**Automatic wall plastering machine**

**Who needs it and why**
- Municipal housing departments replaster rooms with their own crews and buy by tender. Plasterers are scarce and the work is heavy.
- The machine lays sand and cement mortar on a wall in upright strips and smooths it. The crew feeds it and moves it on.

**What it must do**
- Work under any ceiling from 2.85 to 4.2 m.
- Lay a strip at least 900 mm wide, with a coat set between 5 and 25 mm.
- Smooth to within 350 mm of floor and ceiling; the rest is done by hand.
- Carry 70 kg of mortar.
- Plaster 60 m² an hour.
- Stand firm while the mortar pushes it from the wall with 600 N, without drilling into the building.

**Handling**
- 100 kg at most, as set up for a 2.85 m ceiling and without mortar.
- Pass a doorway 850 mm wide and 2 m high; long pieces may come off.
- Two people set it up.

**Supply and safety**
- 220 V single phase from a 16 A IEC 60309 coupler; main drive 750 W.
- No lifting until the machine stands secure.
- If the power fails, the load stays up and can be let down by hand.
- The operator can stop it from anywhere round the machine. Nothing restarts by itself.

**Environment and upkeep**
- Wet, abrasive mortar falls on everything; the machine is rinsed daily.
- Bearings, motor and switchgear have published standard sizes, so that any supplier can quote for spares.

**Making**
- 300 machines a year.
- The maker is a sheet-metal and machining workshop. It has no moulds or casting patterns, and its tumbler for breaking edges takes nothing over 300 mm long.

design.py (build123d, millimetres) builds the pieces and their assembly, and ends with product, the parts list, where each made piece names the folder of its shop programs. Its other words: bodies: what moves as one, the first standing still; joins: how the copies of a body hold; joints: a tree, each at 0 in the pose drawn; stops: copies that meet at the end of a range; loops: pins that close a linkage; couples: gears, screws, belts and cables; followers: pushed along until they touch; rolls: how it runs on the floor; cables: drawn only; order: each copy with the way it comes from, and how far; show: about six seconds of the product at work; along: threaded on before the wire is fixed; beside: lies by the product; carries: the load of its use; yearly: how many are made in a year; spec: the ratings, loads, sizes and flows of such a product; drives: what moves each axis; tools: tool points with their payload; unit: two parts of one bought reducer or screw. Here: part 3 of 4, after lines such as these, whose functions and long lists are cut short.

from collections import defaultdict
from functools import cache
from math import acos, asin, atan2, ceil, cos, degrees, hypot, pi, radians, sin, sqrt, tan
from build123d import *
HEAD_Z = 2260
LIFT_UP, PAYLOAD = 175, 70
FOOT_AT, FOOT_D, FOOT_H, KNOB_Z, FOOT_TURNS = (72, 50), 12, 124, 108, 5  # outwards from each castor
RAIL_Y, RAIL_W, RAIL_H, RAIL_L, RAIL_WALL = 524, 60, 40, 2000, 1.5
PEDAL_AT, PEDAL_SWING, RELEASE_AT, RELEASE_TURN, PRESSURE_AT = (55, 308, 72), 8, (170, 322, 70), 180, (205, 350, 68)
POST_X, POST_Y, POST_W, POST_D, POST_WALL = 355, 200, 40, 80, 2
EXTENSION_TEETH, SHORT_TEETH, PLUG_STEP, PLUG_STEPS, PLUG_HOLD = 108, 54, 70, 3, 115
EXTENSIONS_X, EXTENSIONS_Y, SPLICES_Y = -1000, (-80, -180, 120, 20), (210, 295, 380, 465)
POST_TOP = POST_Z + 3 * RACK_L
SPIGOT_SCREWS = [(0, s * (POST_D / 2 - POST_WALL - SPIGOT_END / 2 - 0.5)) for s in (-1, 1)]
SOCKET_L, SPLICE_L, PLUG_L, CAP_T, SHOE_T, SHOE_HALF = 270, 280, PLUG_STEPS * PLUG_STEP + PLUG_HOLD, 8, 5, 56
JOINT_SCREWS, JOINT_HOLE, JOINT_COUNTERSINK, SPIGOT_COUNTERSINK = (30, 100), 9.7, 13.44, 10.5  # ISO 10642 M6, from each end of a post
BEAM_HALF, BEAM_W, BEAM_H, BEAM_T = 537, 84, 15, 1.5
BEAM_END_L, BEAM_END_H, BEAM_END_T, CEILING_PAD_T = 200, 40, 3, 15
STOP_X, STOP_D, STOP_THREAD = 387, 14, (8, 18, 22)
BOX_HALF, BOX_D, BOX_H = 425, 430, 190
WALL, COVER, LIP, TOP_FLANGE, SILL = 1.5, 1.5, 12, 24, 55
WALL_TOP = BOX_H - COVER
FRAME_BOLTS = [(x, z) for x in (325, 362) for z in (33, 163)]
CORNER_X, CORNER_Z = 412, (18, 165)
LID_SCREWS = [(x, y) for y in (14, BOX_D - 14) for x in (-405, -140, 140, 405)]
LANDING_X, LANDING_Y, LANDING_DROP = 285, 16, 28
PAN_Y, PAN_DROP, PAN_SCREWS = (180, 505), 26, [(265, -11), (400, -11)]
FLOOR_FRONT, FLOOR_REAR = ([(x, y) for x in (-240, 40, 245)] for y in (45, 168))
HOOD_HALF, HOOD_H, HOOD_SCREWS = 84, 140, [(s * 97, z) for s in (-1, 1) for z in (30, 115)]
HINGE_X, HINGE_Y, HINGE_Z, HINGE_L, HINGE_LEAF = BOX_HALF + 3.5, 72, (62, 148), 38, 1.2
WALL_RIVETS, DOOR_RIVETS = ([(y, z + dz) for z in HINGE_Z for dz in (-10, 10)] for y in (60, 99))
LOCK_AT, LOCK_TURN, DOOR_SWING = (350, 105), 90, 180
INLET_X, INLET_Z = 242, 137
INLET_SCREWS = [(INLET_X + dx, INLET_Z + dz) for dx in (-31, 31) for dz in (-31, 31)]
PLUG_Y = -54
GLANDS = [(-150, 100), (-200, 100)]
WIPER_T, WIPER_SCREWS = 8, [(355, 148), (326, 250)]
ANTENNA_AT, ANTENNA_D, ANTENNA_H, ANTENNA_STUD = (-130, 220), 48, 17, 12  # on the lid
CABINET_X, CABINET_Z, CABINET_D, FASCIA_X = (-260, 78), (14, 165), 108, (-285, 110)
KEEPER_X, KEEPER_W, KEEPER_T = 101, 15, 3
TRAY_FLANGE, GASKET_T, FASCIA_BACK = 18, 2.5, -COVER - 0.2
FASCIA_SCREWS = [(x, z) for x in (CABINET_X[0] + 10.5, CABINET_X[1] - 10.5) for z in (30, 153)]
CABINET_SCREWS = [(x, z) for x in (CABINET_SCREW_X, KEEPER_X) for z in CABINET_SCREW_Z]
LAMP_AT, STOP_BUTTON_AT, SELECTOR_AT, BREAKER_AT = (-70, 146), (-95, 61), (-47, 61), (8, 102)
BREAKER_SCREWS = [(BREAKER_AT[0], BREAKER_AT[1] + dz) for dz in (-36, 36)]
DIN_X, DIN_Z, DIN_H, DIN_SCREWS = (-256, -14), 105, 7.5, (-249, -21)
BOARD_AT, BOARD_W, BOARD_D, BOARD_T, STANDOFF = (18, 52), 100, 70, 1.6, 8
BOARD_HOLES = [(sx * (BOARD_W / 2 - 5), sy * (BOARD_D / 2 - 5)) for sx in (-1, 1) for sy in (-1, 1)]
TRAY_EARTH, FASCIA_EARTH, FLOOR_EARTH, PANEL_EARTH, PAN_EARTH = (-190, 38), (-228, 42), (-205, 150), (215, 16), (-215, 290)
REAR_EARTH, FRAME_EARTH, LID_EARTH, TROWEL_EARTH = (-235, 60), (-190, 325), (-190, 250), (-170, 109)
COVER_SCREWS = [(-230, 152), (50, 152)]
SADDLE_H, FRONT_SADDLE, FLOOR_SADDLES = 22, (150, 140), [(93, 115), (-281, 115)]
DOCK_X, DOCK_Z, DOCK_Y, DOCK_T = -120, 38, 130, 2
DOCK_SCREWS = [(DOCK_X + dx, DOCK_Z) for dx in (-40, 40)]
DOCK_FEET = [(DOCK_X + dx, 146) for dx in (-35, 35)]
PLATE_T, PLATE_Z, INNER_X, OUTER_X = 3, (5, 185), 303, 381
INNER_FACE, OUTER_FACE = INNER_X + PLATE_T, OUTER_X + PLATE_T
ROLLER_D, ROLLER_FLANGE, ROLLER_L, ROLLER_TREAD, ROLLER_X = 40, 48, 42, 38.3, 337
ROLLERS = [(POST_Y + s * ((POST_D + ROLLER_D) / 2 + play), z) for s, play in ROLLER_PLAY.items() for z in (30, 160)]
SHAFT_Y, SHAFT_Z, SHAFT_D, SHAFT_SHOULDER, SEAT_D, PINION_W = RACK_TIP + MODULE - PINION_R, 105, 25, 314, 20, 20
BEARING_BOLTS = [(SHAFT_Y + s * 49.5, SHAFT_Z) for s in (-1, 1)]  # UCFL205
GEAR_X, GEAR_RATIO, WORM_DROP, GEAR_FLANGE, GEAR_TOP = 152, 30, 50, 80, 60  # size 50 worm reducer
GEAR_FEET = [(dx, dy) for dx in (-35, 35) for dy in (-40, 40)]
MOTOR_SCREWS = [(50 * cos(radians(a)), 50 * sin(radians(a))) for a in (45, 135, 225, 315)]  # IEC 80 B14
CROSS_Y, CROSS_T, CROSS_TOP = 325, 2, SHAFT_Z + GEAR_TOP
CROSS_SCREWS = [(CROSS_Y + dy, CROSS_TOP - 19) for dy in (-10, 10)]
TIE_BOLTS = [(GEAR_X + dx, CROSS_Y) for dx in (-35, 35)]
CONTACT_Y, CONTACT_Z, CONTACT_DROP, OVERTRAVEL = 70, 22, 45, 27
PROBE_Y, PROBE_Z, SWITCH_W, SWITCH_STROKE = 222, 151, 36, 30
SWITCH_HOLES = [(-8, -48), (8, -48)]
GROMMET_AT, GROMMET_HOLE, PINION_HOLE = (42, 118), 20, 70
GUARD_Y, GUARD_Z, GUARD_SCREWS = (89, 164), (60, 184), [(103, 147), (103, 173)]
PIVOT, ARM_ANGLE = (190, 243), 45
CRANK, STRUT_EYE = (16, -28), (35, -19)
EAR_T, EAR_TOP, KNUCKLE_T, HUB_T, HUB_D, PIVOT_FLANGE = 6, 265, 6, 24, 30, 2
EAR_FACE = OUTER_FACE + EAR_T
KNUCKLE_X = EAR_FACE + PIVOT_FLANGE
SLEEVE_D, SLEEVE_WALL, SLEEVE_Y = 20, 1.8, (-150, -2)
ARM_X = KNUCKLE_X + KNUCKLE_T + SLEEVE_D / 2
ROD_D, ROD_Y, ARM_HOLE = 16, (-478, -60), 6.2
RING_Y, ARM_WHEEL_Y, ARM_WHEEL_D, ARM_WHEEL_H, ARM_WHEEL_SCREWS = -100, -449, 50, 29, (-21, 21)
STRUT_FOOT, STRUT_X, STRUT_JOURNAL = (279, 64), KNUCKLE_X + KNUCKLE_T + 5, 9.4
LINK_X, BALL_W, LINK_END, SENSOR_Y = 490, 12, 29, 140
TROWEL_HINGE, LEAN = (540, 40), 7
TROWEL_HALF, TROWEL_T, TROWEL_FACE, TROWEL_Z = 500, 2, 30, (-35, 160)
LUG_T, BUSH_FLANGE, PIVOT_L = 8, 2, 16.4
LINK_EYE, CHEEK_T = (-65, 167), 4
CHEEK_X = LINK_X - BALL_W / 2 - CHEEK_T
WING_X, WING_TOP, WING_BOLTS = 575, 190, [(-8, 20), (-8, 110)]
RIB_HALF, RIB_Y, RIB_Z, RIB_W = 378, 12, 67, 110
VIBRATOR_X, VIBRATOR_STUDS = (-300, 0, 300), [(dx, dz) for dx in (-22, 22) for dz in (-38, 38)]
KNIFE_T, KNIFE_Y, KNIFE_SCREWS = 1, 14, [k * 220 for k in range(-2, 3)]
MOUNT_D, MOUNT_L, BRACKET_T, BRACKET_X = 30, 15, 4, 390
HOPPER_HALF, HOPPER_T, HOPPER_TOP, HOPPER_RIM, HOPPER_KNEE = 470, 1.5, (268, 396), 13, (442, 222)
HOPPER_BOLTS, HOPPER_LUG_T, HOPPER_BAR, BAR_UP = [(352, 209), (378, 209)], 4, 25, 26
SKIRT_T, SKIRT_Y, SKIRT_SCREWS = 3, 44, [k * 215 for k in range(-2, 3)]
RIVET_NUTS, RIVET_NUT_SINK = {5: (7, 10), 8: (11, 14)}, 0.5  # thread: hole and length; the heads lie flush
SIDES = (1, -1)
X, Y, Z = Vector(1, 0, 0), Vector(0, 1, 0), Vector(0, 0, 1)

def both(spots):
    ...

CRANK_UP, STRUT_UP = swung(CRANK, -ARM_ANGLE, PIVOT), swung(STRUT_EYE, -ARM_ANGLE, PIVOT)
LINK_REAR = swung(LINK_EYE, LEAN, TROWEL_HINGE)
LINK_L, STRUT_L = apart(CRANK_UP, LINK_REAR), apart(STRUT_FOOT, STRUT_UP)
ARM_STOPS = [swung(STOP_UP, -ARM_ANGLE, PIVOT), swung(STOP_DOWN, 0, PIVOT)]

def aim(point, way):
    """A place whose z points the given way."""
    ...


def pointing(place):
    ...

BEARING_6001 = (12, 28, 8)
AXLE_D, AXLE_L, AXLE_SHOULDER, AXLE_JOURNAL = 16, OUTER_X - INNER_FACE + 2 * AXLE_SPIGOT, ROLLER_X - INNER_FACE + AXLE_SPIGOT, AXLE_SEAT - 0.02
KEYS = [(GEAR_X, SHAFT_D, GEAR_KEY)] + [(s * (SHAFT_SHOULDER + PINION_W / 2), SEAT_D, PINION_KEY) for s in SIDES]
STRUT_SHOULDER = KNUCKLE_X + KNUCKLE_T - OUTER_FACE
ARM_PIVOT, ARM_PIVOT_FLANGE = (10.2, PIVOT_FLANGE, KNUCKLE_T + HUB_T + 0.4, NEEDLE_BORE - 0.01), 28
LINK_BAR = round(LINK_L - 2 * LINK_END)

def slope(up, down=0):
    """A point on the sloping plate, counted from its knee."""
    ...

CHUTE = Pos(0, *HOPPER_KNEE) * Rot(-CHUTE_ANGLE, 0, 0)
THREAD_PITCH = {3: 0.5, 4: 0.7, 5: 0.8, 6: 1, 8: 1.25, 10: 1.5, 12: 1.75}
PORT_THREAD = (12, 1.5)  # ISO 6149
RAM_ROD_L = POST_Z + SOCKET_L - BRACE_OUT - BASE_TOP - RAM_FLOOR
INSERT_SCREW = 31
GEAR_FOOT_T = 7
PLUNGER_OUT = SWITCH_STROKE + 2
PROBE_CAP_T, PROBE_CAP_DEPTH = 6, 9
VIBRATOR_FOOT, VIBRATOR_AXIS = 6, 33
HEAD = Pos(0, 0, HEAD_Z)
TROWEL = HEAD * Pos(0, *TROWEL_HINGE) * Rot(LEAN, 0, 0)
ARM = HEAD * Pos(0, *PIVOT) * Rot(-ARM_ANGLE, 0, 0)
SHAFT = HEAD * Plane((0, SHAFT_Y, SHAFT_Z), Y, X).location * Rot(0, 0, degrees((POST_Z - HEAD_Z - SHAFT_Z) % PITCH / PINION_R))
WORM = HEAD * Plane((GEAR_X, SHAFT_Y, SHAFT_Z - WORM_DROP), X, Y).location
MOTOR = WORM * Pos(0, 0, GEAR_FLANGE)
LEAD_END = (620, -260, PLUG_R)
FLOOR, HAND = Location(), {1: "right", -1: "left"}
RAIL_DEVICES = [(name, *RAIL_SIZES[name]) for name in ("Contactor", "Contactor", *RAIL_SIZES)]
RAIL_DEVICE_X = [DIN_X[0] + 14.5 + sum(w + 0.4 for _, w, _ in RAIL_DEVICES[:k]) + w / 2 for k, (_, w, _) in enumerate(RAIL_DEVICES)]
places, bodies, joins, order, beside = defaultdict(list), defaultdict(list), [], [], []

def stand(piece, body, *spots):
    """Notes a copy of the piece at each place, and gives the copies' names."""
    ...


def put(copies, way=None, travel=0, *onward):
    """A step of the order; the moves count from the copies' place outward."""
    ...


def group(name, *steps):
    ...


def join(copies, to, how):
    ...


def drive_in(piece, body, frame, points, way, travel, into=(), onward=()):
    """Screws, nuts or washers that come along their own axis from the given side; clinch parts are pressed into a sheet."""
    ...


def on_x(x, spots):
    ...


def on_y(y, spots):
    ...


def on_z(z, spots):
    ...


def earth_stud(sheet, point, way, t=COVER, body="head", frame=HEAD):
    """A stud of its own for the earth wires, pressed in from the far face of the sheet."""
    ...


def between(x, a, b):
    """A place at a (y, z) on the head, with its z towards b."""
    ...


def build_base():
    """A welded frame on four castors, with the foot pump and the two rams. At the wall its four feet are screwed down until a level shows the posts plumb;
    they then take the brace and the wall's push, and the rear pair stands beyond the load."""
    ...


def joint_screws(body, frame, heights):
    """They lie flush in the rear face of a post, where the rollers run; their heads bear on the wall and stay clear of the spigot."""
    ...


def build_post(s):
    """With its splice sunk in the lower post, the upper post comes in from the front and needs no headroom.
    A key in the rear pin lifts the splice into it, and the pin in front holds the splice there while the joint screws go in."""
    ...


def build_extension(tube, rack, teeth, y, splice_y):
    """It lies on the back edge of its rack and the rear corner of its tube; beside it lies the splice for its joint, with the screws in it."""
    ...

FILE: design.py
def build_beam():
    at = Pos(0, POST_Y, POST_TOP)
    beam = stand("Top beam", "mast", at)
    steps = [put(beam)] + [put(join(stand("Beam end", "mast", at * Pos(s * (BEAM_HALF + BEAM_END_T / 2), 0, 0)), beam, "weld"), X * s, 10) for s in SIDES]
    steps += [put(stand("Top plug", "mast", *[at * Pos(s * POST_X, 0, -PLUG_L) for s in SIDES]), -Z, 10),
              drive_in("Button screw M6x16", "mast", at, on_z(BEAM_T, both([(POST_X + x, y) for x, y in SPIGOT_SCREWS])), Z, 20),
              put(stand("Top stop", "mast", *[at * Pos(s * STOP_X, 0, 0) for s in SIDES]), -Z, 10), drive_in("Button screw M8x16", "mast", at, on_z(BEAM_T, both([(STOP_X, 0)])), Z, 20),
              put(join(stand("Ceiling pad", "mast", *[at * Pos(s * POST_X, 0, BEAM_T) * Rot(0, 0, 90 - 90 * s) for s in SIDES]), beam, "glue"), Z, 20)]
    return [put(group("top beam", *steps), Z, PLUG_L + 10), *[joint_screws("mast", at * Pos(s * POST_X, 0, 0), [-z for z in JOINT_SCREWS]) for s in SIDES]]


def shaft_key(k):
    z, d, (w, h, length, depth) = KEYS[k]
    return put(stand(f"Key {w}x{h}x{length}", "shaft", SHAFT * Pos(d / 2 - depth, 0, z)), pointing(SHAFT * Rot(0, 90, 0)), 10)


def build_roller(s, y, z):
    body, at = f"roller {len(places['Guide roller']) + 1}", HEAD * aim((s * ROLLER_X, y, z), X * s)
    roller, axle = stand("Guide roller", body, at), stand("Roller axle", "head", at * Pos(0, 0, -AXLE_SHOULDER))
    steps = [put(roller), put(stand("Bearing spacer", "head", at * Pos(0, 0, BEARING_6001[2])), X * s, 40)]
    for along, way in ((0, -s), (ROLLER_L - BEARING_6001[2], s)):
        seat = at * Pos(0, 0, along)
        steps.append(put(join(stand("Bearing outer ring", body, seat), roller, "press") + stand("Bearing inner ring", "head", seat), X * way, 12))
    return group(body, *steps, put(axle, X * -s, 50), put(stand("Axle shim", "head", at * Pos(0, 0, ROLLER_L)), X * s, 5))


def axle_screws(x, way, spots):
    return [drive_in("Wide washer M8", "head", HEAD, on_x(x, spots), way, 10), drive_in("Button screw M8x16", "head", HEAD, on_x(x + 2 * way.X, spots), way, 20)]


def limit_switch(name, at, side, *onward):
    """A plunger switch on a guide plate; its screws come from the given side."""
    return [put(stand("Limit switch", "head", at) + stand("Switch plunger", name, at), side, 10), drive_in("Cap screw M4x40", "head", at, on_x(SWITCH_W / 2 - 6, SWITCH_HOLES), X, 50, onward=onward),
            drive_in("Lock nut M4", "head", at, on_x(-SWITCH_W / 2 - PLATE_T, SWITCH_HOLES), -X, 10)]


def guide_plate(s, name, x, clinch_nuts=()):
    plate = stand(f"{HAND[s].title()} {name} plate", "head", HEAD)
    steps = [put(plate), put(join(stand("Grommet", "head", HEAD * aim((s * x, *GROMMET_AT), X * s)), plate, "snap"), X * s, 10)]
    if clinch_nuts:
        steps.append(drive_in("Clinch nut M5", "head", HEAD, on_x(s * x, clinch_nuts), X * -s, 5, plate))
    return group(f"{HAND[s]} {name} plate", *steps)


def build_drive():
    """Motor, reducer and cross shaft between the two guide units."""
    steps = [put(stand("Cross shaft", "shaft", SHAFT)), shaft_key(0)]
    reducer = stand("Reducer housing", "head", HEAD * Pos(GEAR_X, SHAFT_Y, SHAFT_Z)) + stand("Worm wheel", "shaft", SHAFT * Pos(0, 0, GEAR_X)) + stand("Worm", "rotor", WORM)
    motor = [copy for piece, body in (("Motor stator", "head"), ("Motor rotor", "rotor"), ("Motor brake", "head"), ("Fan cowl", "head")) for copy in stand(piece, body, MOTOR)]
    steps += [put(reducer, X, 240), put(join(stand("Worm cap", "head", WORM), reducer[:1], "press"), -Y, 40), put(motor, Y, 50)]
    steps += [drive_in("Hex bolt M6x16", "head", MOTOR, on_z(-8, [(x, y) for x, y in MOTOR_SCREWS if s * x > 0]), -Z, 16.5, onward=[X * s * 60]) for s in SIDES]
    for s in SIDES:
        at, out = HEAD * Plane((s * INNER_X, SHAFT_Y, SHAFT_Z), Y, X * -s).location, X * s
        steps += [put(stand("Bearing housing", "head", at) + stand("Bearing insert", "shaft", at), out, 75),
                  drive_in("Set screw M6x5", "shaft", at, [(SHAFT_D / 2 + 5, 0, INSERT_SCREW)], X, 15),
                  put(guide_plate(s, "inner", INNER_X, PAN_SCREWS), out, 35),
                  drive_in("Hex bolt M12x35", "head", HEAD, on_x(s * INNER_FACE, BEARING_BOLTS), out, 40),
                  drive_in("Washer M12", "head", HEAD, on_x(s * (INNER_X - 13), BEARING_BOLTS), -out, 22),
                  drive_in("Lock nut M12", "head", HEAD, on_x(s * (INNER_X - 15.5), BEARING_BOLTS), -out, 20)]
    channel, feet = stand("Cross member", "head", HEAD), [(GEAR_X + x, SHAFT_Y + y) for x, y in GEAR_FEET]
    member = group("cross member", put(channel), *earth_stud(channel, (*FRAME_EARTH, CROSS_TOP), -Z, CROSS_T), put(stand("Torque arm", "head", HEAD * Pos(0, 0, CROSS_TOP)), Z, 20),
                   drive_in("Hex bolt M8x16", "head", HEAD, on_z(CROSS_TOP + PLATE_T, TIE_BOLTS), Z, 20), drive_in("Lock nut M8", "head", HEAD, on_z(CROSS_TOP - CROSS_T, TIE_BOLTS), -Z, 30))
    steps += [shaft_key(1), shaft_key(2), put(member, Z, 100)]
    for s in SIDES:
        nuts = [HEAD * aim((x, y, CROSS_TOP - GEAR_FOOT_T), -Z) for x, y in feet if s * (x - GEAR_X) > 0]
        steps += [drive_in("Hex bolt M6x16", "head", HEAD, on_x(s * INNER_FACE, CROSS_SCREWS), X * s, 20),
                  drive_in("Lock nut M6", "head", HEAD, on_x(s * (INNER_X - CROSS_T), CROSS_SCREWS), X * -s, 15), put(stand("Lock nut M8", "head", *nuts), X * s, 25)]
    steps.append(drive_in("Hex bolt M8x20", "head", HEAD, on_z(CROSS_TOP + PLATE_T, feet), Z, 25))
    for s in SIDES:
        out, strut = X * s, between(s * STRUT_X, STRUT_FOOT, STRUT_UP)
        steps += [put(stand(f"{HAND[s].title()} guard", "head", HEAD), out, 40), drive_in("Button screw M5x12", "head", HEAD, on_x(s * (INNER_FACE + COVER), GUARD_SCREWS), out, 20),
                  drive_in("Lock nut M5", "head", HEAD, on_x(s * INNER_X, GUARD_SCREWS), -out, 12)]
        steps += [put(build_roller(s, y, z), out, 80) for y, z in ROLLERS]
        steps += [*axle_screws(s * INNER_X, -out, ROLLERS), put(guide_plate(s, "outer", OUTER_X), out, 20), *axle_screws(s * OUTER_FACE, out, ROLLERS[::2]),
                  put(stand("Arm ear", "head", HEAD * Pos(s * (OUTER_FACE + EAR_T / 2), 0, 0)), out, 10),
                  drive_in("Button screw M8x20", "head", HEAD, on_x(s * EAR_FACE, ROLLERS[1::2]), out, 25), drive_in("Strut pin", "head", HEAD, on_x(s * OUTER_FACE, [STRUT_FOOT]), out, 10),
                  put(stand("Gas spring tube", f"{HAND[s]} strut", strut) + stand("Gas spring rod", f"{HAND[s]} strut rod", strut), out, 15)]
        end = OUTER_FACE + STRUT_SHOULDER + STRUT_JOURNAL
        steps += [drive_in("Wide washer M6", "head", HEAD, on_x(s * end, [STRUT_FOOT]), out, 10), drive_in("Button screw M6x40", "head", HEAD, on_x(s * (end + 1.6), [STRUT_FOOT]), out, 45),
                  drive_in("Lock nut M6", "head", HEAD, on_x(s * OUTER_X, [STRUT_FOOT]), -out, 15, onward=[Y * 60, out * 80])]
        name, at = f"{HAND[s]} contact", HEAD * Plane((s * (OUTER_FACE + SWITCH_W / 2), CONTACT_Y, CONTACT_Z), out, -Z).location
        contact = group(name, drive_in("Hex bolt M6x60", name, at, [(0, 0, CONTACT_Z + CONTACT_DROP - 4)], Z, 0), put(stand("Thin nut M6", name, at * Pos(0, 0, PLUNGER_OUT)), Z, 25))
        steps += [*limit_switch(name, at, out), put(contact, -Z, 25)]
    at = HEAD * Pos(-OUTER_FACE, 196, 94) * Rot(0, 0, 180)
    handset, magnet = stand("Remote", "head", at), stand("Magnet", "head", at * aim((0, 0, 0), X))
    join(magnet, handset, "glue"), join(magnet, ["Left outer plate-1"], "magnet")
    probe = group("probe", put(stand("Probe rod", "probe", PROBE * Pos(0, 0, PROBE_TIP))), put(stand("Thin nut M6", "probe", PROBE * Pos(0, 0, PLUNGER_OUT)), -Z, 25))
    steps += [*limit_switch("probe", PROBE, X, Z * 120), put(probe, Z, 30)]
    return steps + [put(group("remote", put(handset), put(magnet, X, 10)), -X, 10)]


PROBE = HEAD * Pos(SWITCH_W / 2 - INNER_X, PROBE_Y, PROBE_Z)
PROBE_TIP, PROBE_L = POST_TOP - LIFT_UP + OVERTRAVEL - HEAD_Z - PROBE_Z - PROBE_CAP_T, 250


def build_front():
    panel, floor, bracket = (stand(piece, "head", HEAD) for piece in ("Front panel", "Floor", "Dock bracket"))
    deck, landing = WALL + COVER, both([(LANDING_X, LANDING_Y)])
    dock = group("dock", put(bracket), drive_in("Clinch nut M4", "head", HEAD, on_y(DOCK_Y + DOCK_T, DOCK_SCREWS), Y, 5, bracket),
                 drive_in("Clinch nut M5", "head", HEAD, on_z(deck + DOCK_T, DOCK_FEET), Z, 5, bracket), put(stand("Dock socket", "head", HEAD * Pos(DOCK_X, DOCK_Y, DOCK_Z)), -Y, 20),
                 drive_in("Button screw M4x8", "head", HEAD, on_y(DOCK_Y - 3, DOCK_SCREWS), -Y, 12))
    floor = group("floor", put(floor), drive_in("Clinch nut M5", "head", HEAD, on_z(deck, FLOOR_FRONT + FLOOR_REAR), Z, 5, floor), *earth_stud(floor, (*FLOOR_EARTH, WALL), Z), put(dock, Z, 10),
                  drive_in("Button screw M5x8", "head", HEAD, on_z(WALL, DOCK_FEET), -Z, 10),
                  put(join(stand("Cable saddle", "head", *[HEAD * Pos(p) * Rot(0, 0, 90) for p in on_z(deck, FLOOR_SADDLES)]), floor, "glue"), Z, 10))
    saddle = join(stand("Cable saddle", "head", HEAD * Plane(*on_y(WALL, [FRONT_SADDLE]), X, Y).location), panel, "glue")
    return group("front", put(panel), put(saddle, Y, 10), drive_in("Clinch nut M5", "head", HEAD, on_y(WALL, INLET_SCREWS), Y, 5, panel),
                 drive_in("Clinch nut M4", "head", HEAD, on_y(WALL, CABINET_SCREWS), Y, 5, panel),
                 drive_in("Clinch nut M5", "head", HEAD, on_z(WALL_TOP - WALL, LID_SCREWS[:4]), -Z, 5, panel), *earth_stud(panel, (*PANEL_EARTH, 0), Z),
                 drive_in("Nut M8", "head", HEAD, on_z(0, landing), -Z, 10), drive_in("Hex bolt M8x35", "head", HEAD, on_z(5.3 - LANDING_DROP, landing), -Z, 40),
                 drive_in("Nut M8", "head", HEAD, on_z(WALL, landing), Z, 15), put(floor, Y, 30), drive_in("Button screw M5x8", "head", HEAD, on_z(0, FLOOR_FRONT), -Z, 10))


def build_box():
    """Panels, pan, hood and lid round the drive."""
    steps = [put(build_front(), -Y, 200), drive_in("Button screw M8x16", "head", HEAD, on_y(0, both(FRAME_BOLTS)), -Y, 20),
             drive_in("Lock nut M8", "head", HEAD, on_y(WALL + PLATE_T, both(FRAME_BOLTS)), Y, 30, onward=[Z * 200])]
    for s in SIDES:
        panel = stand(f"{HAND[s].title()} panel", "head", HEAD)
        steps.append(put(group(f"{HAND[s]} side", put(panel), drive_in("Clinch nut M5", "head", HEAD, [(s * CORNER_X, 2 * WALL, CORNER_Z[0])], Y, 5, panel),
                               drive_in("Clinch nut M5", "head", HEAD, [(s * CORNER_X, BOX_D - 2 * WALL, z) for z in CORNER_Z], -Y, 5, panel)), X * s, 30))
    panel, hood = stand("Rear panel", "head", HEAD), [(GEAR_X + x, z) for x, z in HOOD_SCREWS]
    rear = group("rear", put(panel), drive_in("Clinch nut M5", "head", HEAD, on_y(BOX_D - WALL, hood), -Y, 5, panel),
                 drive_in("Clinch nut M5", "head", HEAD, on_z(WALL_TOP - WALL, LID_SCREWS[4:]), -Z, 5, panel),
                 drive_in("Cable gland", "head", HEAD, on_y(BOX_D, GLANDS), Y, 12), drive_in("Gland nut", "head", HEAD, on_y(BOX_D - WALL, GLANDS), -Y, 10),
                 *earth_stud(panel, *on_y(BOX_D, [REAR_EARTH]), -Y))
    pan = stand("Pan", "head", HEAD)
    pan = group("pan", put(pan), *earth_stud(pan, (*PAN_EARTH, -PAN_DROP), Z))
    steps += [drive_in("Button screw M5x8", "head", HEAD, on_y(0, both([(CORNER_X, CORNER_Z[0])])), -Y, 10), put(rear, Y, 90),
              drive_in("Button screw M5x8", "head", HEAD, on_y(BOX_D, both([(CORNER_X, z) for z in CORNER_Z])), Y, 10),
              drive_in("Rubber mount", "head", HEAD, on_y(BOX_D, both(FRAME_BOLTS)), Y, 20), drive_in("Lock nut M8", "head", HEAD, on_y(BOX_D - WALL - PLATE_T, both(FRAME_BOLTS)), -Y, 15),
              put(stand("Motor hood", "head", HEAD * Pos(GEAR_X, 0, 0)), Y, 70), drive_in("Button screw M5x8", "head", HEAD, on_y(BOX_D + COVER, hood), Y, 10),
              put(pan, -Z, 30), drive_in("Button screw M5x8", "head", HEAD, on_z(WALL - COVER, FLOOR_REAR), -Z, 10)]
    steps += [drive_in("Button screw M5x8", "head", HEAD, on_x(s * (INNER_FACE + COVER), PAN_SCREWS), X * s, 10) for s in SIDES]
    lid, sensor = stand("Lid", "head", HEAD), [(ARM_X, SENSOR_Y)]
    lid = group("lid", put(lid), drive_in("Clinch nut M5", "head", HEAD, on_z(WALL_TOP, both(WIPER_SCREWS)), -Z, 5, lid), *earth_stud(lid, (*LID_EARTH, BOX_H), -Z),
                put(stand("Wiper", "head", *[HEAD * Pos(0, 0, BOX_H + WIPER_T / 2) * Rot(0, 90 - 90 * s, 0) for s in SIDES]), Z, 10),
                drive_in("Button screw M5x12", "head", HEAD, on_z(BOX_H + WIPER_T, both(WIPER_SCREWS)), Z, 15),
                put(stand("Trip sensor", "head", HEAD * Pos(*sensor[0], WALL_TOP)), -Z, 20), drive_in("Sensor nut", "head", HEAD, on_z(BOX_H, sensor), Z, 15),
                drive_in("Antenna", "head", HEAD, on_z(BOX_H, [ANTENNA_AT]), Z, 15), drive_in("Sensor nut", "head", HEAD, on_z(WALL_TOP, [ANTENNA_AT]), -Z, 15))
    steps += [put(lid, Z, PROBE_L + 10), drive_in("Button screw M5x8", "head", HEAD, on_z(BOX_H, LID_SCREWS), Z, 10), drive_in("Probe cap", "probe", PROBE, [(0, 0, PROBE_TIP)], Z, 15)]
    steps += [put(stand(f"{HAND[s].title()} trowel bracket", "head", HEAD), Y, 10) for s in SIDES]
    return steps + [drive_in("Hex bolt M8x12", "head", HEAD, on_y(BOX_D + MOUNT_L + BRACKET_T, both(FRAME_BOLTS)), Y, 15)]


def pivot(s, face, at, thickness, *onward):
    """A steel sleeve, bolted to a plate, for a bronze bush to turn on."""
    out, end = X * s, face + PIVOT_L
    return [drive_in("Pivot sleeve", "head", HEAD, on_x(s * face, [at]), out, 20, onward=onward), drive_in("Button screw M8x35", "head", HEAD, on_x(s * (face - thickness), [at]), -out, 40, onward=onward),
            drive_in("Wide washer M8", "head", HEAD, on_x(s * end, [at]), out, 20, onward=onward), drive_in("Lock nut M8", "head", HEAD, on_x(s * (end + 2), [at]), out, 20, onward=onward)]

def build_trowel():
    blade, rib = stand("Trowel", "trowel", TROWEL), stand("Trowel rib", "trowel", TROWEL)
    back, down = pointing(TROWEL * aim((0, 0, 0), -Y)), -pointing(TROWEL)
    studs = [(x + dx, RIB_Z + dz) for x in VIBRATOR_X for dx, dz in VIBRATOR_STUDS]
    pressed = join(stand("Stud M6x16", "trowel", *[TROWEL * aim(p, -Y) for p in on_y(RIB_Y + TROWEL_T, studs)]), rib, "press")
    earth = earth_stud(rib, *on_y(RIB_Y + TROWEL_T, [TROWEL_EARTH]), -Y, TROWEL_T, "trowel", TROWEL)
    lugs = stand("Hinge lug", "trowel", *[TROWEL * Pos(s * (BRACKET_X + BUSH_FLANGE + LUG_T / 2), 0, 0) for s in SIDES])
    cheeks = stand("Trowel cheek", "trowel", *[TROWEL * Pos(s * (CHEEK_X + CHEEK_T / 2), 0, 0) for s in SIDES])
    join(rib + lugs + cheeks, blade, "weld")
    steps = [put(blade), put(group("rib", put(rib), put(pressed, -back, 20), *earth), back, 20), put(lugs + cheeks, back, 20)]
    for s, lug in zip(SIDES, lugs):
        steps += [put(join(stand("Bush", "trowel", TROWEL * aim((s * (BRACKET_X + BUSH_FLANGE), 0, 0), X * s)), [lug], "press"), X * -s, 15),
                  put(stand(f"{HAND[s].title()} wing", "trowel", TROWEL), back, 60),
                  drive_in("Hex bolt M8x16", "trowel", TROWEL, on_x(s * (CHEEK_X + CHEEK_T + TROWEL_T), WING_BOLTS), X * s, 20),
                  drive_in("Lock nut M8", "trowel", TROWEL, on_x(s * CHEEK_X, WING_BOLTS), X * -s, 15)]
    low, screws = TROWEL_Z[0], [(x, KNIFE_Y) for x in KNIFE_SCREWS]
    steps += [put(stand("Knife", "trowel", TROWEL * Pos(0, 0, low)), down, 10), put(stand("Knife clamp", "trowel", TROWEL * Pos(0, KNIFE_Y, low - KNIFE_T)), down, 10),
              drive_in("Button screw M5x12", "trowel", TROWEL, on_z(low - KNIFE_T - TROWEL_T, screws), -Z, 15), drive_in("Lock nut M5", "trowel", TROWEL, on_z(low + TROWEL_T, screws), Z, 10),
              put(stand("Vibrator", "trowel", *[TROWEL * Pos(x, RIB_Y, RIB_Z) for x in VIBRATOR_X]), back, 20),
              drive_in("Lock nut M6", "trowel", TROWEL, on_y(RIB_Y - VIBRATOR_FOOT, studs), -Y, 12)]
    return [put(group("trowel", *steps), Y, 130), *[step for s in SIDES for step in pivot(s, BRACKET_X, TROWEL_HINGE, BRACKET_T, Y * -30, Z * -120)]]


def build_hopper():
    plate, under, lip = stand("Hopper plate", "head", HEAD), Vector(0, -1, -1).normalized(), HEAD * CHUTE * Pos(0, 0, -HOPPER_T)
    bar = stand("Hopper bar", "head", HEAD * Pos(0, *slope(BAR_UP, HOPPER_T + HOPPER_BAR / 2)) * Rot(45, 0, 0))
    lugs = stand("Hopper lug", "head", *[HEAD * Pos(s * (INNER_X - HOPPER_LUG_T / 2), 0, 0) for s in SIDES])
    cheeks = stand("Hopper cheek", "head", *[HEAD * Pos(s * (HOPPER_HALF + HOPPER_T / 2), 0, 0) for s in SIDES])
    join(bar + lugs + cheeks, plate, "weld")
    screws = [(x, SKIRT_Y) for x in SKIRT_SCREWS]
    hopper = group("hopper", put(plate), put(bar, under, 20), put(lugs, under, 40), *[put([cheek], X * s, 10) for s, cheek in zip(SIDES, cheeks)],
                   put(stand("Skirt", "head", lip), -Z, 10), put(stand("Skirt clamp", "head", lip * Pos(0, SKIRT_Y, -SKIRT_T)), -Z, 10),
                   drive_in("Button screw M5x14", "head", lip, on_z(HOPPER_T, screws), Z, 18), drive_in("Lock nut M5", "head", lip, on_z(-SKIRT_T - TROWEL_T, screws), -Z, 10))
    steps = [put(hopper, Z, 60)]
    for s in SIDES:
        steps += [drive_in("Hex bolt M8x20", "head", HEAD, on_x(s * (INNER_X - HOPPER_LUG_T), HOPPER_BOLTS), X * -s, 45, onward=[Y * -400]),
                  drive_in("Lock nut M8", "head", HEAD, on_x(s * INNER_FACE, HOPPER_BOLTS), X * s, 18, onward=[Z * 15, X * s * 300])]
    return steps


def build_arm(s):
    """A spanner holds the pivot bolt's head beside the post, so that the arm comes off outwards with the head on the mast."""
    body, link, out, axis = f"{HAND[s]} arm", f"{HAND[s]} link", X * s, ARM * Pos(s * ARM_X, 0, CRANK[1])
    forward, up, wheel, face = pointing(ARM * aim((0, 0, 0), -Y)), pointing(ARM), axis * Pos(0, ARM_WHEEL_Y, ROD_D / 2), KNUCKLE_X + KNUCKLE_T
    knuckle, screws = stand("Knuckle", body, ARM * Pos(s * (KNUCKLE_X + KNUCKLE_T / 2), 0, 0)), [(0, y) for y in ARM_WHEEL_SCREWS]
    hub, crank = stand("Knuckle hub", body, ARM * Pos(s * (face + HUB_T / 2), 0, 0)), stand("Crank pin", body, ARM * aim((s * KNUCKLE_X, *CRANK), out))
    needles = [put(join(stand("Needle bearing", body, ARM * aim((s * x, 0, 0), -way)), seats, "press"), way, 20) for x, way, seats in ((KNUCKLE_X, -out, knuckle + hub), (face + HUB_T, out, hub))]
    lock = group(f"{body} lock", put(stand("Hex bolt M6x60", body, axis * Pos(0, RING_Y, 40))), put(stand("Thin nut M6", body, axis * Pos(0, RING_Y, SLEEVE_D / 2)), -up, 35))
    arm = group(body, put(knuckle), *[put(join(part, knuckle, "weld"), out, 10) for part in (hub, crank, stand("Arm sleeve", body, axis))], *needles, put(stand("Arm rod", body, axis), forward, 100),
                put(lock, up, 35), put(stand("Ring nut", body, axis * Pos(0, RING_Y, -SLEEVE_D / 2) * Rot(180, 0, 0)), -up, 15),
                put(stand("Arm fork", body, wheel) + stand("Arm wheel", f"{body} wheel", wheel * aim((0, 0, ARM_WHEEL_H), X)), up, 10),
                put(stand("Lock nut M4", body, *[wheel * Pos(p) for p in on_z(2, screws)]), out, 30), drive_in("Button screw M4x25", body, wheel, on_z(-ROD_D, screws), -Z, 30),
                put(stand("Arm pivot", "head", HEAD * aim((s * EAR_FACE, *PIVOT), out)), -out, 35))
    x, ends = s * LINK_X, [(CRANK_UP, LINK_REAR, body), (LINK_REAR, CRANK_UP, "trowel")]
    steps = [put(stand("Link bar", link, between(x, CRANK_UP, LINK_REAR) * Pos(0, 0, (LINK_L - LINK_BAR) / 2)))]
    for near, far, carrier in ends:
        at = between(x, near, far)
        steps += [put(stand("Thin nut M8", link, at * Pos(0, 0, (LINK_L - LINK_BAR) / 2 - 4)), -pointing(at), 10),
                  put(stand("Rod end", link, at) + stand("Rod end ball", carrier, HEAD * aim((x, *near), X)), -pointing(at), 25)]
    outside, end, eye = LINK_X + BALL_W / 2, KNUCKLE_X + ARM_PIVOT[2], face + STRUT_JOURNAL
    return [put(arm, forward, 80), drive_in("Hex bolt M10x55", "head", HEAD, on_x(s * OUTER_FACE, [PIVOT]), -out, 60), drive_in("Wide washer M10", "head", HEAD, on_x(s * end, [PIVOT]), out, 20),
            drive_in("Lock nut M10", "head", HEAD, on_x(s * (end + 2.5), [PIVOT]), out, 20), drive_in("Cap screw M6x8", "head", HEAD, on_x(s * EAR_FACE, ARM_STOPS), out, 20),
            drive_in("Strut sleeve", body, HEAD, on_x(s * face, [STRUT_UP]), out, 15), drive_in("Wide washer M6", body, HEAD, on_x(s * eye, [STRUT_UP]), out, 10),
            drive_in("Button screw M6x16", body, HEAD, on_x(s * (eye + 1.6), [STRUT_UP]), out, 20), put(group(link, *steps), out, 20),
            drive_in("Cap screw M8x25", body, HEAD, on_x(s * outside, [CRANK_UP]), out, 30),
            drive_in("Button screw M8x30", "trowel", HEAD, on_x(s * CHEEK_X, [LINK_REAR]), -out, 32), drive_in("Lock nut M8", "trowel", HEAD, on_x(s * outside, [LINK_REAR]), out, 18)]


def build_cabinet():
    """The tray is wired from the front; then the fascia goes on, with slack in the leads of its controls."""
    tray, fascia = stand("Cabinet tray", "head", HEAD), stand("Cabinet front", "head", HEAD)
    wall, board, face = CABINET_D - COVER, HEAD * Pos(*BOARD_AT, CABINET_Z[0] + STANDOFF), FASCIA_BACK - WALL
    rail, screws = stand("DIN rail", "head", HEAD * Pos(0, wall, DIN_Z)), [(x, DIN_Z) for x in DIN_SCREWS]
    devices = [put(join(stand(name, "head", HEAD * Pos(x, wall - DIN_H, DIN_Z)), rail, "snap"), -Y, 10) for (name, _, _), x in zip(RAIL_DEVICES, RAIL_DEVICE_X)]
    standoffs = join(stand("Standoff M3x8", "head", *[board * Pos(x, y, -STANDOFF) for x, y in BOARD_HOLES]), tray, "press")
    controls = [put(fascia), drive_in("Clinch nut M4", "head", HEAD, on_y(FASCIA_BACK, BREAKER_SCREWS), Y, 5, fascia), *earth_stud(fascia, *on_y(face, [FASCIA_EARTH]), Y),
                put(join(stand("Cabinet gasket", "head", HEAD), fascia, "glue"), Y, 10)]
    for name, at in (("Stop button", STOP_BUTTON_AT), ("Selector", SELECTOR_AT), ("Lamp", LAMP_AT)):
        controls += [drive_in(name, "head", HEAD, on_y(face, [at]), -Y, 45), drive_in("Ring nut M22", "head", HEAD, on_y(FASCIA_BACK, [at]), Y, 45)]
    at = HEAD * Pos(BREAKER_AT[0], face, BREAKER_AT[1])
    controls += [put(stand("Breaker", "head", at) + stand("Breaker toggle", "head", at), -Y, 60), drive_in("Button screw M4x8", "head", HEAD, on_y(face - 3, BREAKER_SCREWS), -Y, 12)]
    steps = [put(tray), drive_in("Clinch nut M4", "head", HEAD, on_y(wall, DOCK_SCREWS + COVER_SCREWS), -Y, 5, tray), drive_in("Clinch nut M4", "head", HEAD, on_y(COVER, FASCIA_SCREWS), Y, 5, tray),
             put(standoffs, -Z, 10), *earth_stud(tray, *on_y(CABINET_D, [TRAY_EARTH]), -Y),
             put(stand("Control board", "head", board), Z, 150), drive_in("Button screw M3x6", "head", board, on_z(BOARD_T, BOARD_HOLES), Z, 10),
             put(stand("Dock plug", "head", HEAD * Pos(DOCK_X, CABINET_D, DOCK_Z)), Y, 15), drive_in("Button screw M4x8", "head", HEAD, on_y(CABINET_D + 3, DOCK_SCREWS), Y, 12),
             put(group("rail", put(rail), *devices), -Y, 5, Z * 115), drive_in("Button screw M4x10", "head", HEAD, on_y(CABINET_D, screws), Y, 12), drive_in("Lock nut M4", "head", HEAD, on_y(wall - 1, screws), -Y, 10),
             put(stand("Cabinet cover", "head", HEAD), Z, 30), drive_in("Button screw M4x8", "head", HEAD, on_y(CABINET_D + COVER, COVER_SCREWS), Y, 12),
             put(group("fascia", *controls), -Y, 60), drive_in("Button screw M4x8", "head", HEAD, on_y(face, FASCIA_SCREWS), -Y, 12)]
    plug = HEAD * Pos(INLET_X, PLUG_Y, INLET_Z)
    inlet = stand("Inlet", "head", HEAD * Pos(INLET_X, 0, INLET_Z))
    return [put(group("cabinet", *steps), -Y, 130), put(stand("Cabinet keeper", "head", HEAD * Pos(KEEPER_X, face, 0)), -Y, 10),
            drive_in("Button screw M4x8", "head", HEAD, on_y(face, CABINET_SCREWS[:2]), -Y, 12), drive_in("Button screw M4x12", "head", HEAD, on_y(face - KEEPER_T, CABINET_SCREWS[2:]), -Y, 15),
            put(inlet, -Y, 30), drive_in("Button screw M5x12", "head", HEAD, on_y(-5, INLET_SCREWS), -Y, 15),
            put(join(stand("Coupler", "head", plug), inlet, "press") + stand("Coupler nut", "head", plug), -Z, 40)]  # its ring locks it to the inlet


def close_side(s):
    """The pinion goes in through the doorway once the post stands in the head, then the door."""
    out, body, end = X * s, f"{HAND[s]} door", SHAFT_SHOULDER + PINION_W
    lock = HEAD * Plane((s * BOX_HALF, *LOCK_AT), Z * -s, out).location
    door = group(body, put(stand("Door", body, HEAD * Pos(s * (BOX_HALF + COVER / 2), 0, 0))),
                 put(stand("Lock barrel", body, lock) + stand("Lock cam", f"{HAND[s]} lock", lock), -out, 15), put(stand("Lock bezel", body, lock * Pos(0, 0, COVER)), out, 12))
    plug = join(stand("Blanking plug", "head", HEAD * aim((s * OUTER_FACE, SHAFT_Y, SHAFT_Z), out)), [f"{HAND[s].title()} outer plate-1"], "press")
    steps = [put(stand("Pinion", "shaft", SHAFT * Pos(0, 0, s * (end - PINION_W / 2) - PINION_W / 2)), out, 120), drive_in("Wide washer M8", "shaft", HEAD, [(s * end, SHAFT_Y, SHAFT_Z)], out, 100),
             drive_in("Button screw M8x16", "shaft", HEAD, [(s * (end + 2), SHAFT_Y, SHAFT_Z)], out, 110), put(plug, out, 12, Y * 5, out * 60), put(door, -Y, 12, out * 20)]
    for z in HINGE_Z:
        at = HEAD * Pos(s * HINGE_X, HINGE_Y, z) * Rot(0, 90 - 90 * s, 0)
        steps.append(put(stand("Hinge wall leaf", "head", at) + stand("Hinge door leaf", body, at), out, 10))
    return steps + [drive_in("Rivet", "head", HEAD, on_x(s * (BOX_HALF + HINGE_LEAF), WALL_RIVETS), out, 10), drive_in("Rivet", body, HEAD, on_x(s * (BOX_HALF + COVER + HINGE_LEAF), DOOR_RIVETS), out, 10)]


standing = build_base() + build_post(1) + build_post(-1)
head = group("head", *build_drive(), *build_box(), *build_trowel(), *build_arm(1), *build_arm(-1), *build_cabinet())
# This is the order at the works. On site the head stays down on the lower posts, which pass a door; the upper posts, their extensions and the beam
# are screwed together on the floor, stood up by two people and slid in from the front over the sunk splices.
standing += [put(head, Z, 660), *close_side(1), *close_side(-1), *build_hopper(), *build_beam(), put(stand("Mains plug", "base", aim(LEAD_END, X)), Z, 20)]
for size, *spot in zip(2 * [("Extension", "Extension rack", EXTENSION_TEETH)] + 2 * [("Short extension", "Short rack", SHORT_TEETH)], EXTENSIONS_Y, SPLICES_Y):
    standing += build_extension(*size, *spot)
standing += [put(stand("Floor rail", "base", Pos(0, RAIL_Y + RAIL_W / 2, RAIL_H / 2)), Y, 20)]
order += standing


# The product

STEEL, STRONG_STEEL, SHEET, STAINLESS, ALUMINIUM = "mild steel S235", "structural steel S355", "aluminium 5052-H32", "stainless steel 304", "aluminium 6063-T6"
BLUE, GREY, ZINC, BRIGHT, WHITE, BLACK, RUBBER = "#4c5fd2 paint", "dark grey paint", "zinc steel", "stainless steel", "#e9e7dc plastic", "black plastic", "black rubber"
CASTOR, ARM_CASTOR = "low swivel castor 65 mm, polyurethane, 200 kg", "fixed castor 50 mm, nylon"
PUMP = "hydraulic foot pump 80 bar with tank, 0.075 l accumulator, check and release valves, relief valve set to 70 bar and pedal spring"
RAM = "hydraulic cylinder 80 bar, single-acting, bore 22, stroke 150, barrel ground to 28 f7"
FLANGE_BEARING, REDUCER = "flange bearing UCFL205", "worm reducer NMRV050, 30:1"
BRAKE_MOTOR = "brake motor IEC 80 B14, 220 V 750 W 1400 rpm, single-phase, with capacitors"
SWITCH = f"plunger limit switch 24 V 3 A, IP67, two staggered break contacts, {SWITCH_STROKE} mm travel, with return spring"
GAS_SPRING = "gas spring 6/15, 400 N, extension damped to 0.05 m/s over the whole stroke, for any mounting position"
ROD_END, HINGE, LOCK = "rod end ISO 12240-4, M8 male", "butt hinge 38 mm, stainless", "quarter-turn cam lock 16 mm"
COUPLER, DOCK = "IEC 60309 coupler 230 V 16 A, IP66/IP67", "floating docking connector, 24 poles, one coaxial contact and earth, 250 V 16 A, IP65 when mated"
BREAKER = "panel circuit breaker with earth-leakage trip, 230 V 10 A 30 mA, sealed toggle, IP65 with its panel seal"


def made(folder, material, finish, *threads):
    return {"folder": folder, "material": material, "finish": finish, **({"threads": list(threads)} if threads else {})}


def unit(name, finish, grams, *threads):
    return {"bought": name, "finish": finish, "grams": grams, **({"threads": list(threads)} if threads else {})}


def tapped(d, start, end, pitch=None, male=False):
    return {"male": male, "d": d, "pitch": pitch or THREAD_PITCH[d], "from": list(start), "to": list(end)}


def on_head(x, y, z):
    return [x, y, HEAD_Z + z]


def joint(name, kind, on, moves, at, axis, span=None, **more):
    return {"name": name, "type": kind, "on": on, "moves": moves, "at": list(at), "axis": list(axis), **({"range": list(span)} if span else {}), **more}


PANEL_THREAD = tapped(22, (0, 0, 0), (0, 0, -16), 1.5, True)
pieces = {
    "Front tube": made("front_tube", STEEL, GREY),
    "Rear tube": made("rear_tube", STEEL, GREY),
    "Side tube": made("side_tube", STEEL, GREY),
    "Pump tube": made("pump_tube", STEEL, GREY),
    "Castor pad": made("castor_pad", STEEL, GREY),
    "Gauge bracket": made("gauge_bracket", STEEL, GREY),
    "Floor rail": made("floor_rail", ALUMINIUM, "aluminium"),
    "Post socket": made("post_socket", ALUMINIUM, "aluminium"),
    "Post splice": made("post_splice", ALUMINIUM, "aluminium"),
    "Top plug": made("top_plug", ALUMINIUM, "aluminium"),
    "Socket cap": made("socket_cap", STEEL, ZINC),
    "Top stop": made("top_stop", "aluminium 6061-T6", "aluminium"),
    "Right shoe": made("right_shoe", STRONG_STEEL, ZINC),
    "Left shoe": made("left_shoe", STRONG_STEEL, ZINC),
    "Right lower post": made("right_lower_post", STAINLESS, BRIGHT),
    "Left lower post": made("left_lower_post", STAINLESS, BRIGHT),
    "Right upper post": made("right_upper_post", STAINLESS, BRIGHT),
    "Left upper post": made("left_upper_post", STAINLESS, BRIGHT),
    "Extension": made("extension", STAINLESS, BRIGHT),
    "Short extension": made("short_extension", STAINLESS, BRIGHT),
    "Top beam": made("top_beam", STAINLESS, BRIGHT),
    "Beam end": made("beam_end", STAINLESS, BRIGHT),
    "Rack": made("rack", "steel C45", ZINC),
    "Extension rack": made("extension_rack", "steel C45", ZINC),
    "Short rack": made("short_rack", "steel C45", ZINC),
    "Ceiling pad": made("ceiling_pad", "rubber EPDM", RUBBER),
    "Skirt": made("skirt", "rubber EPDM", RUBBER),
    "Cabinet gasket": made("cabinet_gasket", "foam", RUBBER),
    "Front panel": made("front_panel", SHEET, BLUE),
    "Rear panel": made("rear_panel", SHEET, BLUE),
    "Right panel": made("right_panel", SHEET, BLUE),
    "Left panel": made("left_panel", SHEET, BLUE),
    "Door": made("door", SHEET, BLUE),
    "Lid": made("lid", SHEET, BLUE),
    "Floor": made("floor", SHEET, BLUE),
    "Pan": made("pan", SHEET, BLUE),
    "Motor hood": made("motor_hood", SHEET, BLUE),
    "Cabinet tray": made("cabinet_tray", SHEET, BLUE),
    "Cabinet front": made("cabinet_front", SHEET, BLUE),
    "Cabinet cover": made("cabinet_cover", SHEET, BLUE),
    "Right guard": made("right_guard", SHEET, BLUE),
    "Left guard": made("left_guard", SHEET, BLUE),
    "Cabinet keeper": made("cabinet_keeper", STAINLESS, BRIGHT),
    "Wiper": made("wiper", "acetal (POM)", WHITE),
    "Guide roller": made("guide_roller", "acetal (POM)", WHITE),
    "Dock bracket": made("dock_bracket", STEEL, ZINC),
    "Right inner plate": made("right_inner_plate", STEEL, ZINC),
    "Left inner plate": made("left_inner_plate", STEEL, ZINC),
    "Cross member": made("cross_member", STEEL, ZINC),
    "Torque arm": made("torque_arm", STEEL, ZINC),
    "Right trowel bracket": made("right_trowel_bracket", STEEL, ZINC),
    "Left trowel bracket": made("left_trowel_bracket", STEEL, ZINC),
    "Right outer plate": made("right_outer_plate", STRONG_STEEL, ZINC),
    "Left outer plate": made("left_outer_plate", STRONG_STEEL, ZINC),
    "Arm ear": made("arm_ear", STRONG_STEEL, ZINC),
    "Arm pivot": made("arm_pivot", "bearing steel 100Cr6", "blackened steel"),
    "Crank pin": made("crank_pin", STAINLESS, BRIGHT),
    "Arm rod": made("arm_rod", "aluminium 6061-T6", "aluminium"),
    "Control board": made("control_board", "FR4", "green"),
    "Roller axle": made("roller_axle", "stainless steel 303", BRIGHT),
    "Bearing spacer": made("bearing_spacer", "stainless steel 303", BRIGHT),
    "Pivot sleeve": made("pivot_sleeve", "stainless steel 303", BRIGHT),
    "Strut pin": made("strut_pin", "stainless steel 303", BRIGHT),
    "Strut sleeve": made("strut_sleeve", "stainless steel 303", BRIGHT),
    "Link bar": made("link_bar", "stainless steel 303", BRIGHT),
    "Cross shaft": made("cross_shaft", "steel C45", "blackened steel"),
    "Pinion": made("pinion", "case-hardening steel 16MnCr5", "blackened steel"),
    "Knuckle": made("knuckle", STAINLESS, BRIGHT),
    "Knuckle hub": made("knuckle_hub", STAINLESS, BRIGHT),
    "Arm sleeve": made("arm_sleeve", STAINLESS, BRIGHT),
    "Trowel": made("trowel", STAINLESS, BRIGHT),
    "Trowel rib": made("trowel_rib", STAINLESS, BRIGHT),
    "Trowel cheek": made("trowel_cheek", STAINLESS, BRIGHT),
    "Hinge lug": made("hinge_lug", STAINLESS, BRIGHT),
    "Knife clamp": made("knife_clamp", STAINLESS, BRIGHT),
    "Right wing": made("right_wing", STAINLESS, BRIGHT),
    "Left wing": made("left_wing", STAINLESS, BRIGHT),
    "Hopper plate": made("hopper_plate", STAINLESS, BRIGHT),
    "Hopper cheek": made("hopper_cheek", STAINLESS, BRIGHT),
    "Hopper lug": made("hopper_lug", STAINLESS, BRIGHT),
    "Hopper bar": made("hopper_bar", STAINLESS, BRIGHT),
    "Skirt clamp": made("skirt_clamp", STAINLESS, BRIGHT),
    "Knife": made("knife", "stainless spring steel 301", BRIGHT),
    "Button screw M3x6": {"bought": "ISO7380 M3x6", "finish": BRIGHT},
    "Button screw M4x8": {"bought": "ISO7380 M4x8", "finish": BRIGHT},
    "Button screw M4x10": {"bought": "ISO7380 M4x10", "finish": BRIGHT},
    "Button screw M4x12": {"bought": "ISO7380 M4x12", "finish": BRIGHT},
    "Button screw M4x25": {"bought": "ISO7380 M4x25", "finish": BRIGHT},
    "Button screw M5x8": {"bought": "ISO7380 M5x8", "finish": BRIGHT},
    "Button screw M5x12": {"bought": "ISO7380 M5x12", "finish": BRIGHT},
    "Button screw M5x14": {"bought": "ISO7380 M5x14", "finish": BRIGHT},
    "Button screw M6x16": {"bought": "ISO7380 M6x16", "finish": BRIGHT},
    "Button screw M6x20": {"bought": "ISO7380 M6x20", "finish": BRIGHT},
    "Button screw M6x40": {"bought": "ISO7380 M6x40", "finish": BRIGHT},
    "Button screw M8x16": {"bought": "ISO7380 M8x16", "finish": BRIGHT},
    "Button screw M8x20": {"bought": "ISO7380 M8x20", "finish": BRIGHT},
    "Button screw M8x30": {"bought": "ISO7380 M8x30", "finish": BRIGHT},
    "Button screw M8x35": {"bought": "ISO7380 M8x35", "finish": BRIGHT},
    "Cap screw M4x40": {"bought": "ISO4762 M4x40", "finish": ZINC},
    "Cap screw M6x8": {"bought": "ISO4762 M6x8", "finish": ZINC},
    "Cap screw M8x25": {"bought": "ISO4762 M8x25", "finish": ZINC},
    "Countersunk screw M5x20": {"bought": "ISO10642 M5x20", "finish": BRIGHT},
    "Countersunk screw M6x16": {"bought": "ISO10642 M6x16", "finish": BRIGHT},
    "Hex bolt M6x16": {"bought": "ISO4017 M6x16"},
    "Hex bolt M6x60": {"bought": "ISO4017 M6x60"},
    "Hex bolt M8x12": {"bought": "ISO4017 M8x12"},
    "Hex bolt M8x16": {"bought": "ISO4017 M8x16"},
    "Hex bolt M8x20": {"bought": "ISO4017 M8x20"},
    "Hex bolt M8x35": {"bought": "ISO4017 M8x35"},
    "Hex bolt M10x55": {"bought": "ISO4017 M10x55"},
    "Hex bolt M10x80": {"bought": "ISO4017 M10x80"},
    "Hex bolt M12x35": {"bought": "ISO4017 M12x35"},
    "Set screw M6x5": {"bought": "ISO4026 M6x5"},
    "Set screw M8x12": {"bought": "ISO4026 M8x12"},
    "Stud M5x12": {"bought": "STUD M5x12", "finish": BRIGHT},
    "Stud M6x16": {"bought": "STUD M6x16", "finish": BRIGHT},
    "Lock nut M4": {"bought": "ISO10511 M4"},
    "Lock nut M5": {"bought": "ISO7040 M5"},
    "Lock nut M6": {"bought": "ISO7040 M6"},
    "Lock nut M8": {"bought": "ISO7040 M8"},
    "Lock nut M10": {"bought": "ISO7040 M10"},
    "Lock nut M12": {"bought": "ISO7040 M12"},
    "Nut M8": {"bought": "ISO4032 M8"},
    "Nut M10": {"bought": "ISO4032 M10"},
    "Thin nut M6": {"bought": "ISO4035 M6"},
    "Thin nut M8": {"bought": "ISO4035 M8"},
    "Clinch nut M4": {"bought": "CLINCH M4"},
    "Clinch nut M5": {"bought": "CLINCH M5"},
    "Washer M12": {"bought": "ISO7089 M12"},
    "Standoff M3x8": {"bought": "STANDOFF M3x8"},
    "Probe rod": {"bought": f"ROD M6x{PROBE_L}"},
    "Rivet": {"bought": "RIVET 3x2.7"},
    "Magnet": {"bought": "MAGNET 20x3"},
    "Cable gland": {"bought": "GLAND M16"},
    "Bearing inner ring": {"bought": "BEARING 6001"},
    "Bearing outer ring": {"bought": "BEARING 6001"},
    "Wide washer M6": unit("ISO 7093 washer M6", ZINC, 3),
    "Wide washer M8": unit("ISO 7093 washer M8", ZINC, 6),
    "Wide washer M10": unit("ISO 7093 washer M10", ZINC, 12),
    "Axle shim": unit("DIN 988 support ring 12 x 17 x 2", BRIGHT, 2),
    "Key 8x7x70": unit("DIN 6885 A key 8 x 7 x 70", BRIGHT, 30),
    "Key 6x6x16": unit("DIN 6885 A key 6 x 6 x 16", BRIGHT, 4),
    "Bush": unit("sintered bronze flanged bush 16 x 20 x 16", "bronze", 14),
    "Needle bearing": unit("drawn cup needle bearing HK1614-RS, 16 x 22 x 14, sealed", "steel", 13),
    "Gland nut": unit("lock nut M16 x 1.5", BLACK, 2, tapped(16, (0, 0, 0), (0, 0, 5), 1.5)),
    "Ring nut M22": unit("fixing ring M22 x 1.5", BLACK, 3, tapped(22, (0, 0, 0), (0, 0, 6), 1.5)),
    "Sensor nut": unit("lock nut M12 x 1", "chrome", 4, tapped(12, (0, 0, 0), (0, 0, 4), 1)),
    "Lock bezel": unit("bezel nut M16 x 1.5", "chrome", 8, tapped(16, (0, 0, 0), (0, 0, 6), 1.5)),
    "Rivet nut M5": unit("blind rivet nut M5, flush head, stainless", BRIGHT, 2, tapped(5, (0, 0, 0), (0, 0, -RIVET_NUTS[5][1]))),
    "Rivet nut M8": unit("blind rivet nut M8, flush head, steel", ZINC, 6, tapped(8, (0, 0, 0), (0, 0, -RIVET_NUTS[8][1]))),
    "Blanking plug": unit("ribbed blanking plug 70", BLACK, 12),
    "Cable saddle": unit("self-adhesive cable saddle with tie", BLACK, 4),
    "Grommet": unit("cable grommet 20, for 3 mm plate", RUBBER, 2) | {"material": "rubber EPDM"},
    "Worm cap": unit("shaft end guard for NMRV050", BLACK, 20),
    "Tube cap": unit("ribbed tube insert 50 x 30", BLACK, 8),
    "Castor plate": unit(CASTOR, ZINC, 200),
    "Castor fork": unit(CASTOR, ZINC, 170),
    "Castor wheel": unit(CASTOR, "light grey plastic", 130),
    "Levelling foot": unit("levelling foot M12 x 110, swivel sole 40", ZINC, 120, tapped(FOOT_D, (0, 0, FOOT_H), (0, 0, 14), male=True)),
    "Foot knob": unit("star knob 40, M12", BLACK, 25, tapped(FOOT_D, (0, 0, 0), (0, 0, FOOT_H - KNOB_Z))),
    "Pump": unit(PUMP, BRIGHT, 2700, tapped(PORT_THREAD[0], PRESSURE_AT, Vector(PRESSURE_AT) - X * 12, PORT_THREAD[1])),
    "Pedal": unit(PUMP, ZINC, 450),
    "Release handle": unit(PUMP, ZINC, 150),
    "Pressure switch": unit("radio pressure switch 60 bar, 433 MHz, with its own cell", BLACK, 90, tapped(PORT_THREAD[0], (0, 0, 0), (0, 0, -10), PORT_THREAD[1], True)),
    "Ram barrel": unit(RAM, "chrome", 820),
    "Ram rod": unit(RAM, "chrome", 300, tapped(8, (0, 0, RAM_ROD_L), (0, 0, RAM_ROD_L - 16))),
    "Bearing housing": unit(FLANGE_BEARING, "dark green paint", 420),
    "Bearing insert": unit(FLANGE_BEARING, BRIGHT, 190, tapped(6, (17, 0, INSERT_SCREW), (SHAFT_D / 2 - 0.4, 0, INSERT_SCREW))),
    "Reducer housing": unit(REDUCER, "black paint", 2000),
    "Worm wheel": unit(REDUCER, "bronze", 1000),
    "Worm": unit(REDUCER, BRIGHT, 500),
    "Motor stator": unit(BRAKE_MOTOR, "silver paint", 7000, *[tapped(6, (x, y, 0), (x, y, 12)) for x, y in MOTOR_SCREWS]),
    "Motor rotor": unit(BRAKE_MOTOR, BRIGHT, 2600),
    "Motor brake": unit(BRAKE_MOTOR, "blackened steel", 1200),
    "Fan cowl": unit(BRAKE_MOTOR, "silver paint", 300),
    "Limit switch": unit(SWITCH, BLACK, 90),
    "Switch plunger": unit(SWITCH, BRIGHT, 15, tapped(6, (0, 0, PLUNGER_OUT), (0, 0, -8))),
    "Probe cap": unit("threaded cap M6", BLACK, 2, tapped(6, (0, 0, -PROBE_CAP_DEPTH), (0, 0, 0))),
    "Trip sensor": unit("inductive proximity switch M12, 24 V, range 4 mm", "chrome", 25, tapped(12, (0, 0, 0), (0, 0, 15), 1, True)),
    "Gas spring tube": unit(GAS_SPRING, "black paint", 70),
    "Gas spring rod": unit(GAS_SPRING, "chrome", 25),
    "Rod end": unit(ROD_END, ZINC, 30, tapped(8, (0, 0, 14), (0, 0, 42), male=True)),
    "Rod end ball": unit(ROD_END, BRIGHT, 8),
    "Ring nut": unit("ring nut M6", BRIGHT, 8, tapped(6, (0, 0, 0), (0, 0, 7))),
    "Arm fork": unit(ARM_CASTOR, BRIGHT, 55),
    "Arm wheel": unit(ARM_CASTOR, WHITE, 35),
    "Rubber mount": unit("rubber mount 30 x 15, M8 stud and M8 socket, 70 Shore", BLACK, 35, tapped(8, (0, 0, 0), (0, 0, -16), male=True), tapped(8, (0, 0, MOUNT_L), (0, 0, MOUNT_L - 9.5))),
    "Vibrator": unit("vibration motor 220 V 30 W 3000 rpm, IP65", "silver paint", 900),
    "Hinge wall leaf": unit(HINGE, BRIGHT, 10),
    "Hinge door leaf": unit(HINGE, BRIGHT, 14),
    "Lock barrel": unit(LOCK, "chrome", 15, tapped(16, (0, 0, 0), (0, 0, 7), 1.5, True)),
    "Lock cam": unit(LOCK, ZINC, 12),
    "Inlet": unit("IEC 60309 angled inlet 230 V 16 A, IP66/IP67", WHITE, 130),
    "Coupler": unit(COUPLER, "#3f5c9c plastic", 165),
    "Coupler nut": unit(COUPLER, "light grey plastic", 25),
    "Lamp": unit("pilot lamp 22 mm, 220 V 0.5 W, IP65 with its panel seal", "red plastic", 20, PANEL_THREAD),
    "Stop button": unit("latching stop button 22 mm, 24 V 3 A, IP65 with its panel seal", "#b9c7bd plastic", 40, PANEL_THREAD),
    "Selector": unit("selector switch 22 mm, up-off-down, 24 V 3 A, IP65 with its panel seal", BLACK, 45, PANEL_THREAD),
    "Breaker": unit(BREAKER, WHITE, 130),
    "Breaker toggle": unit(BREAKER, BLACK, 5),
    "DIN rail": unit("top hat rail EN 60715 35 x 7.5", ZINC, 80),
    "Contactor": unit("mini contactor 230 V 12 A AC-3 with auxiliary contacts, coil 24 V 3 W", "light grey plastic", 220) | {"material": "PA6"},
    "Overload relay": unit("thermal overload relay 230 V 4 to 6 A", "light grey plastic", 130) | {"material": "PA6"},
    "Power supply": unit("rail power supply 230 V to 24 V 15 W", "dark grey plastic", 80) | {"material": "PA6"},
    "Vibrator relay": unit("relay 230 V 6 A, coil 24 V 0.5 W", "orange plastic", 50) | {"material": "PA6"},
    "Radio receiver": unit("radio receiver 433 MHz, 24 V 1 W, SMA socket, fail-safe stop relay and contacts for start, up, down and braced", "light grey plastic", 60) | {"material": "PA6"},
    "Antenna": unit("low-profile outside antenna 433 MHz, IP67 with its seal, stud M12 x 1, RG174 lead with SMA plug", BLACK, 35, tapped(12, (0, 0, 0), (0, 0, -ANTENNA_STUD), 1, True)),
    "Dock plug": unit(DOCK, "dark grey plastic", 60),
    "Dock socket": unit(DOCK, "dark grey plastic", 70),
    "Remote": unit("radio handset 433 MHz with stop, start, up and down", "yellow plastic", 80),
    "Mains plug": unit("IEC 60309 plug 230 V 16 A, IP44", "#3f5c9c plastic", 120),
}
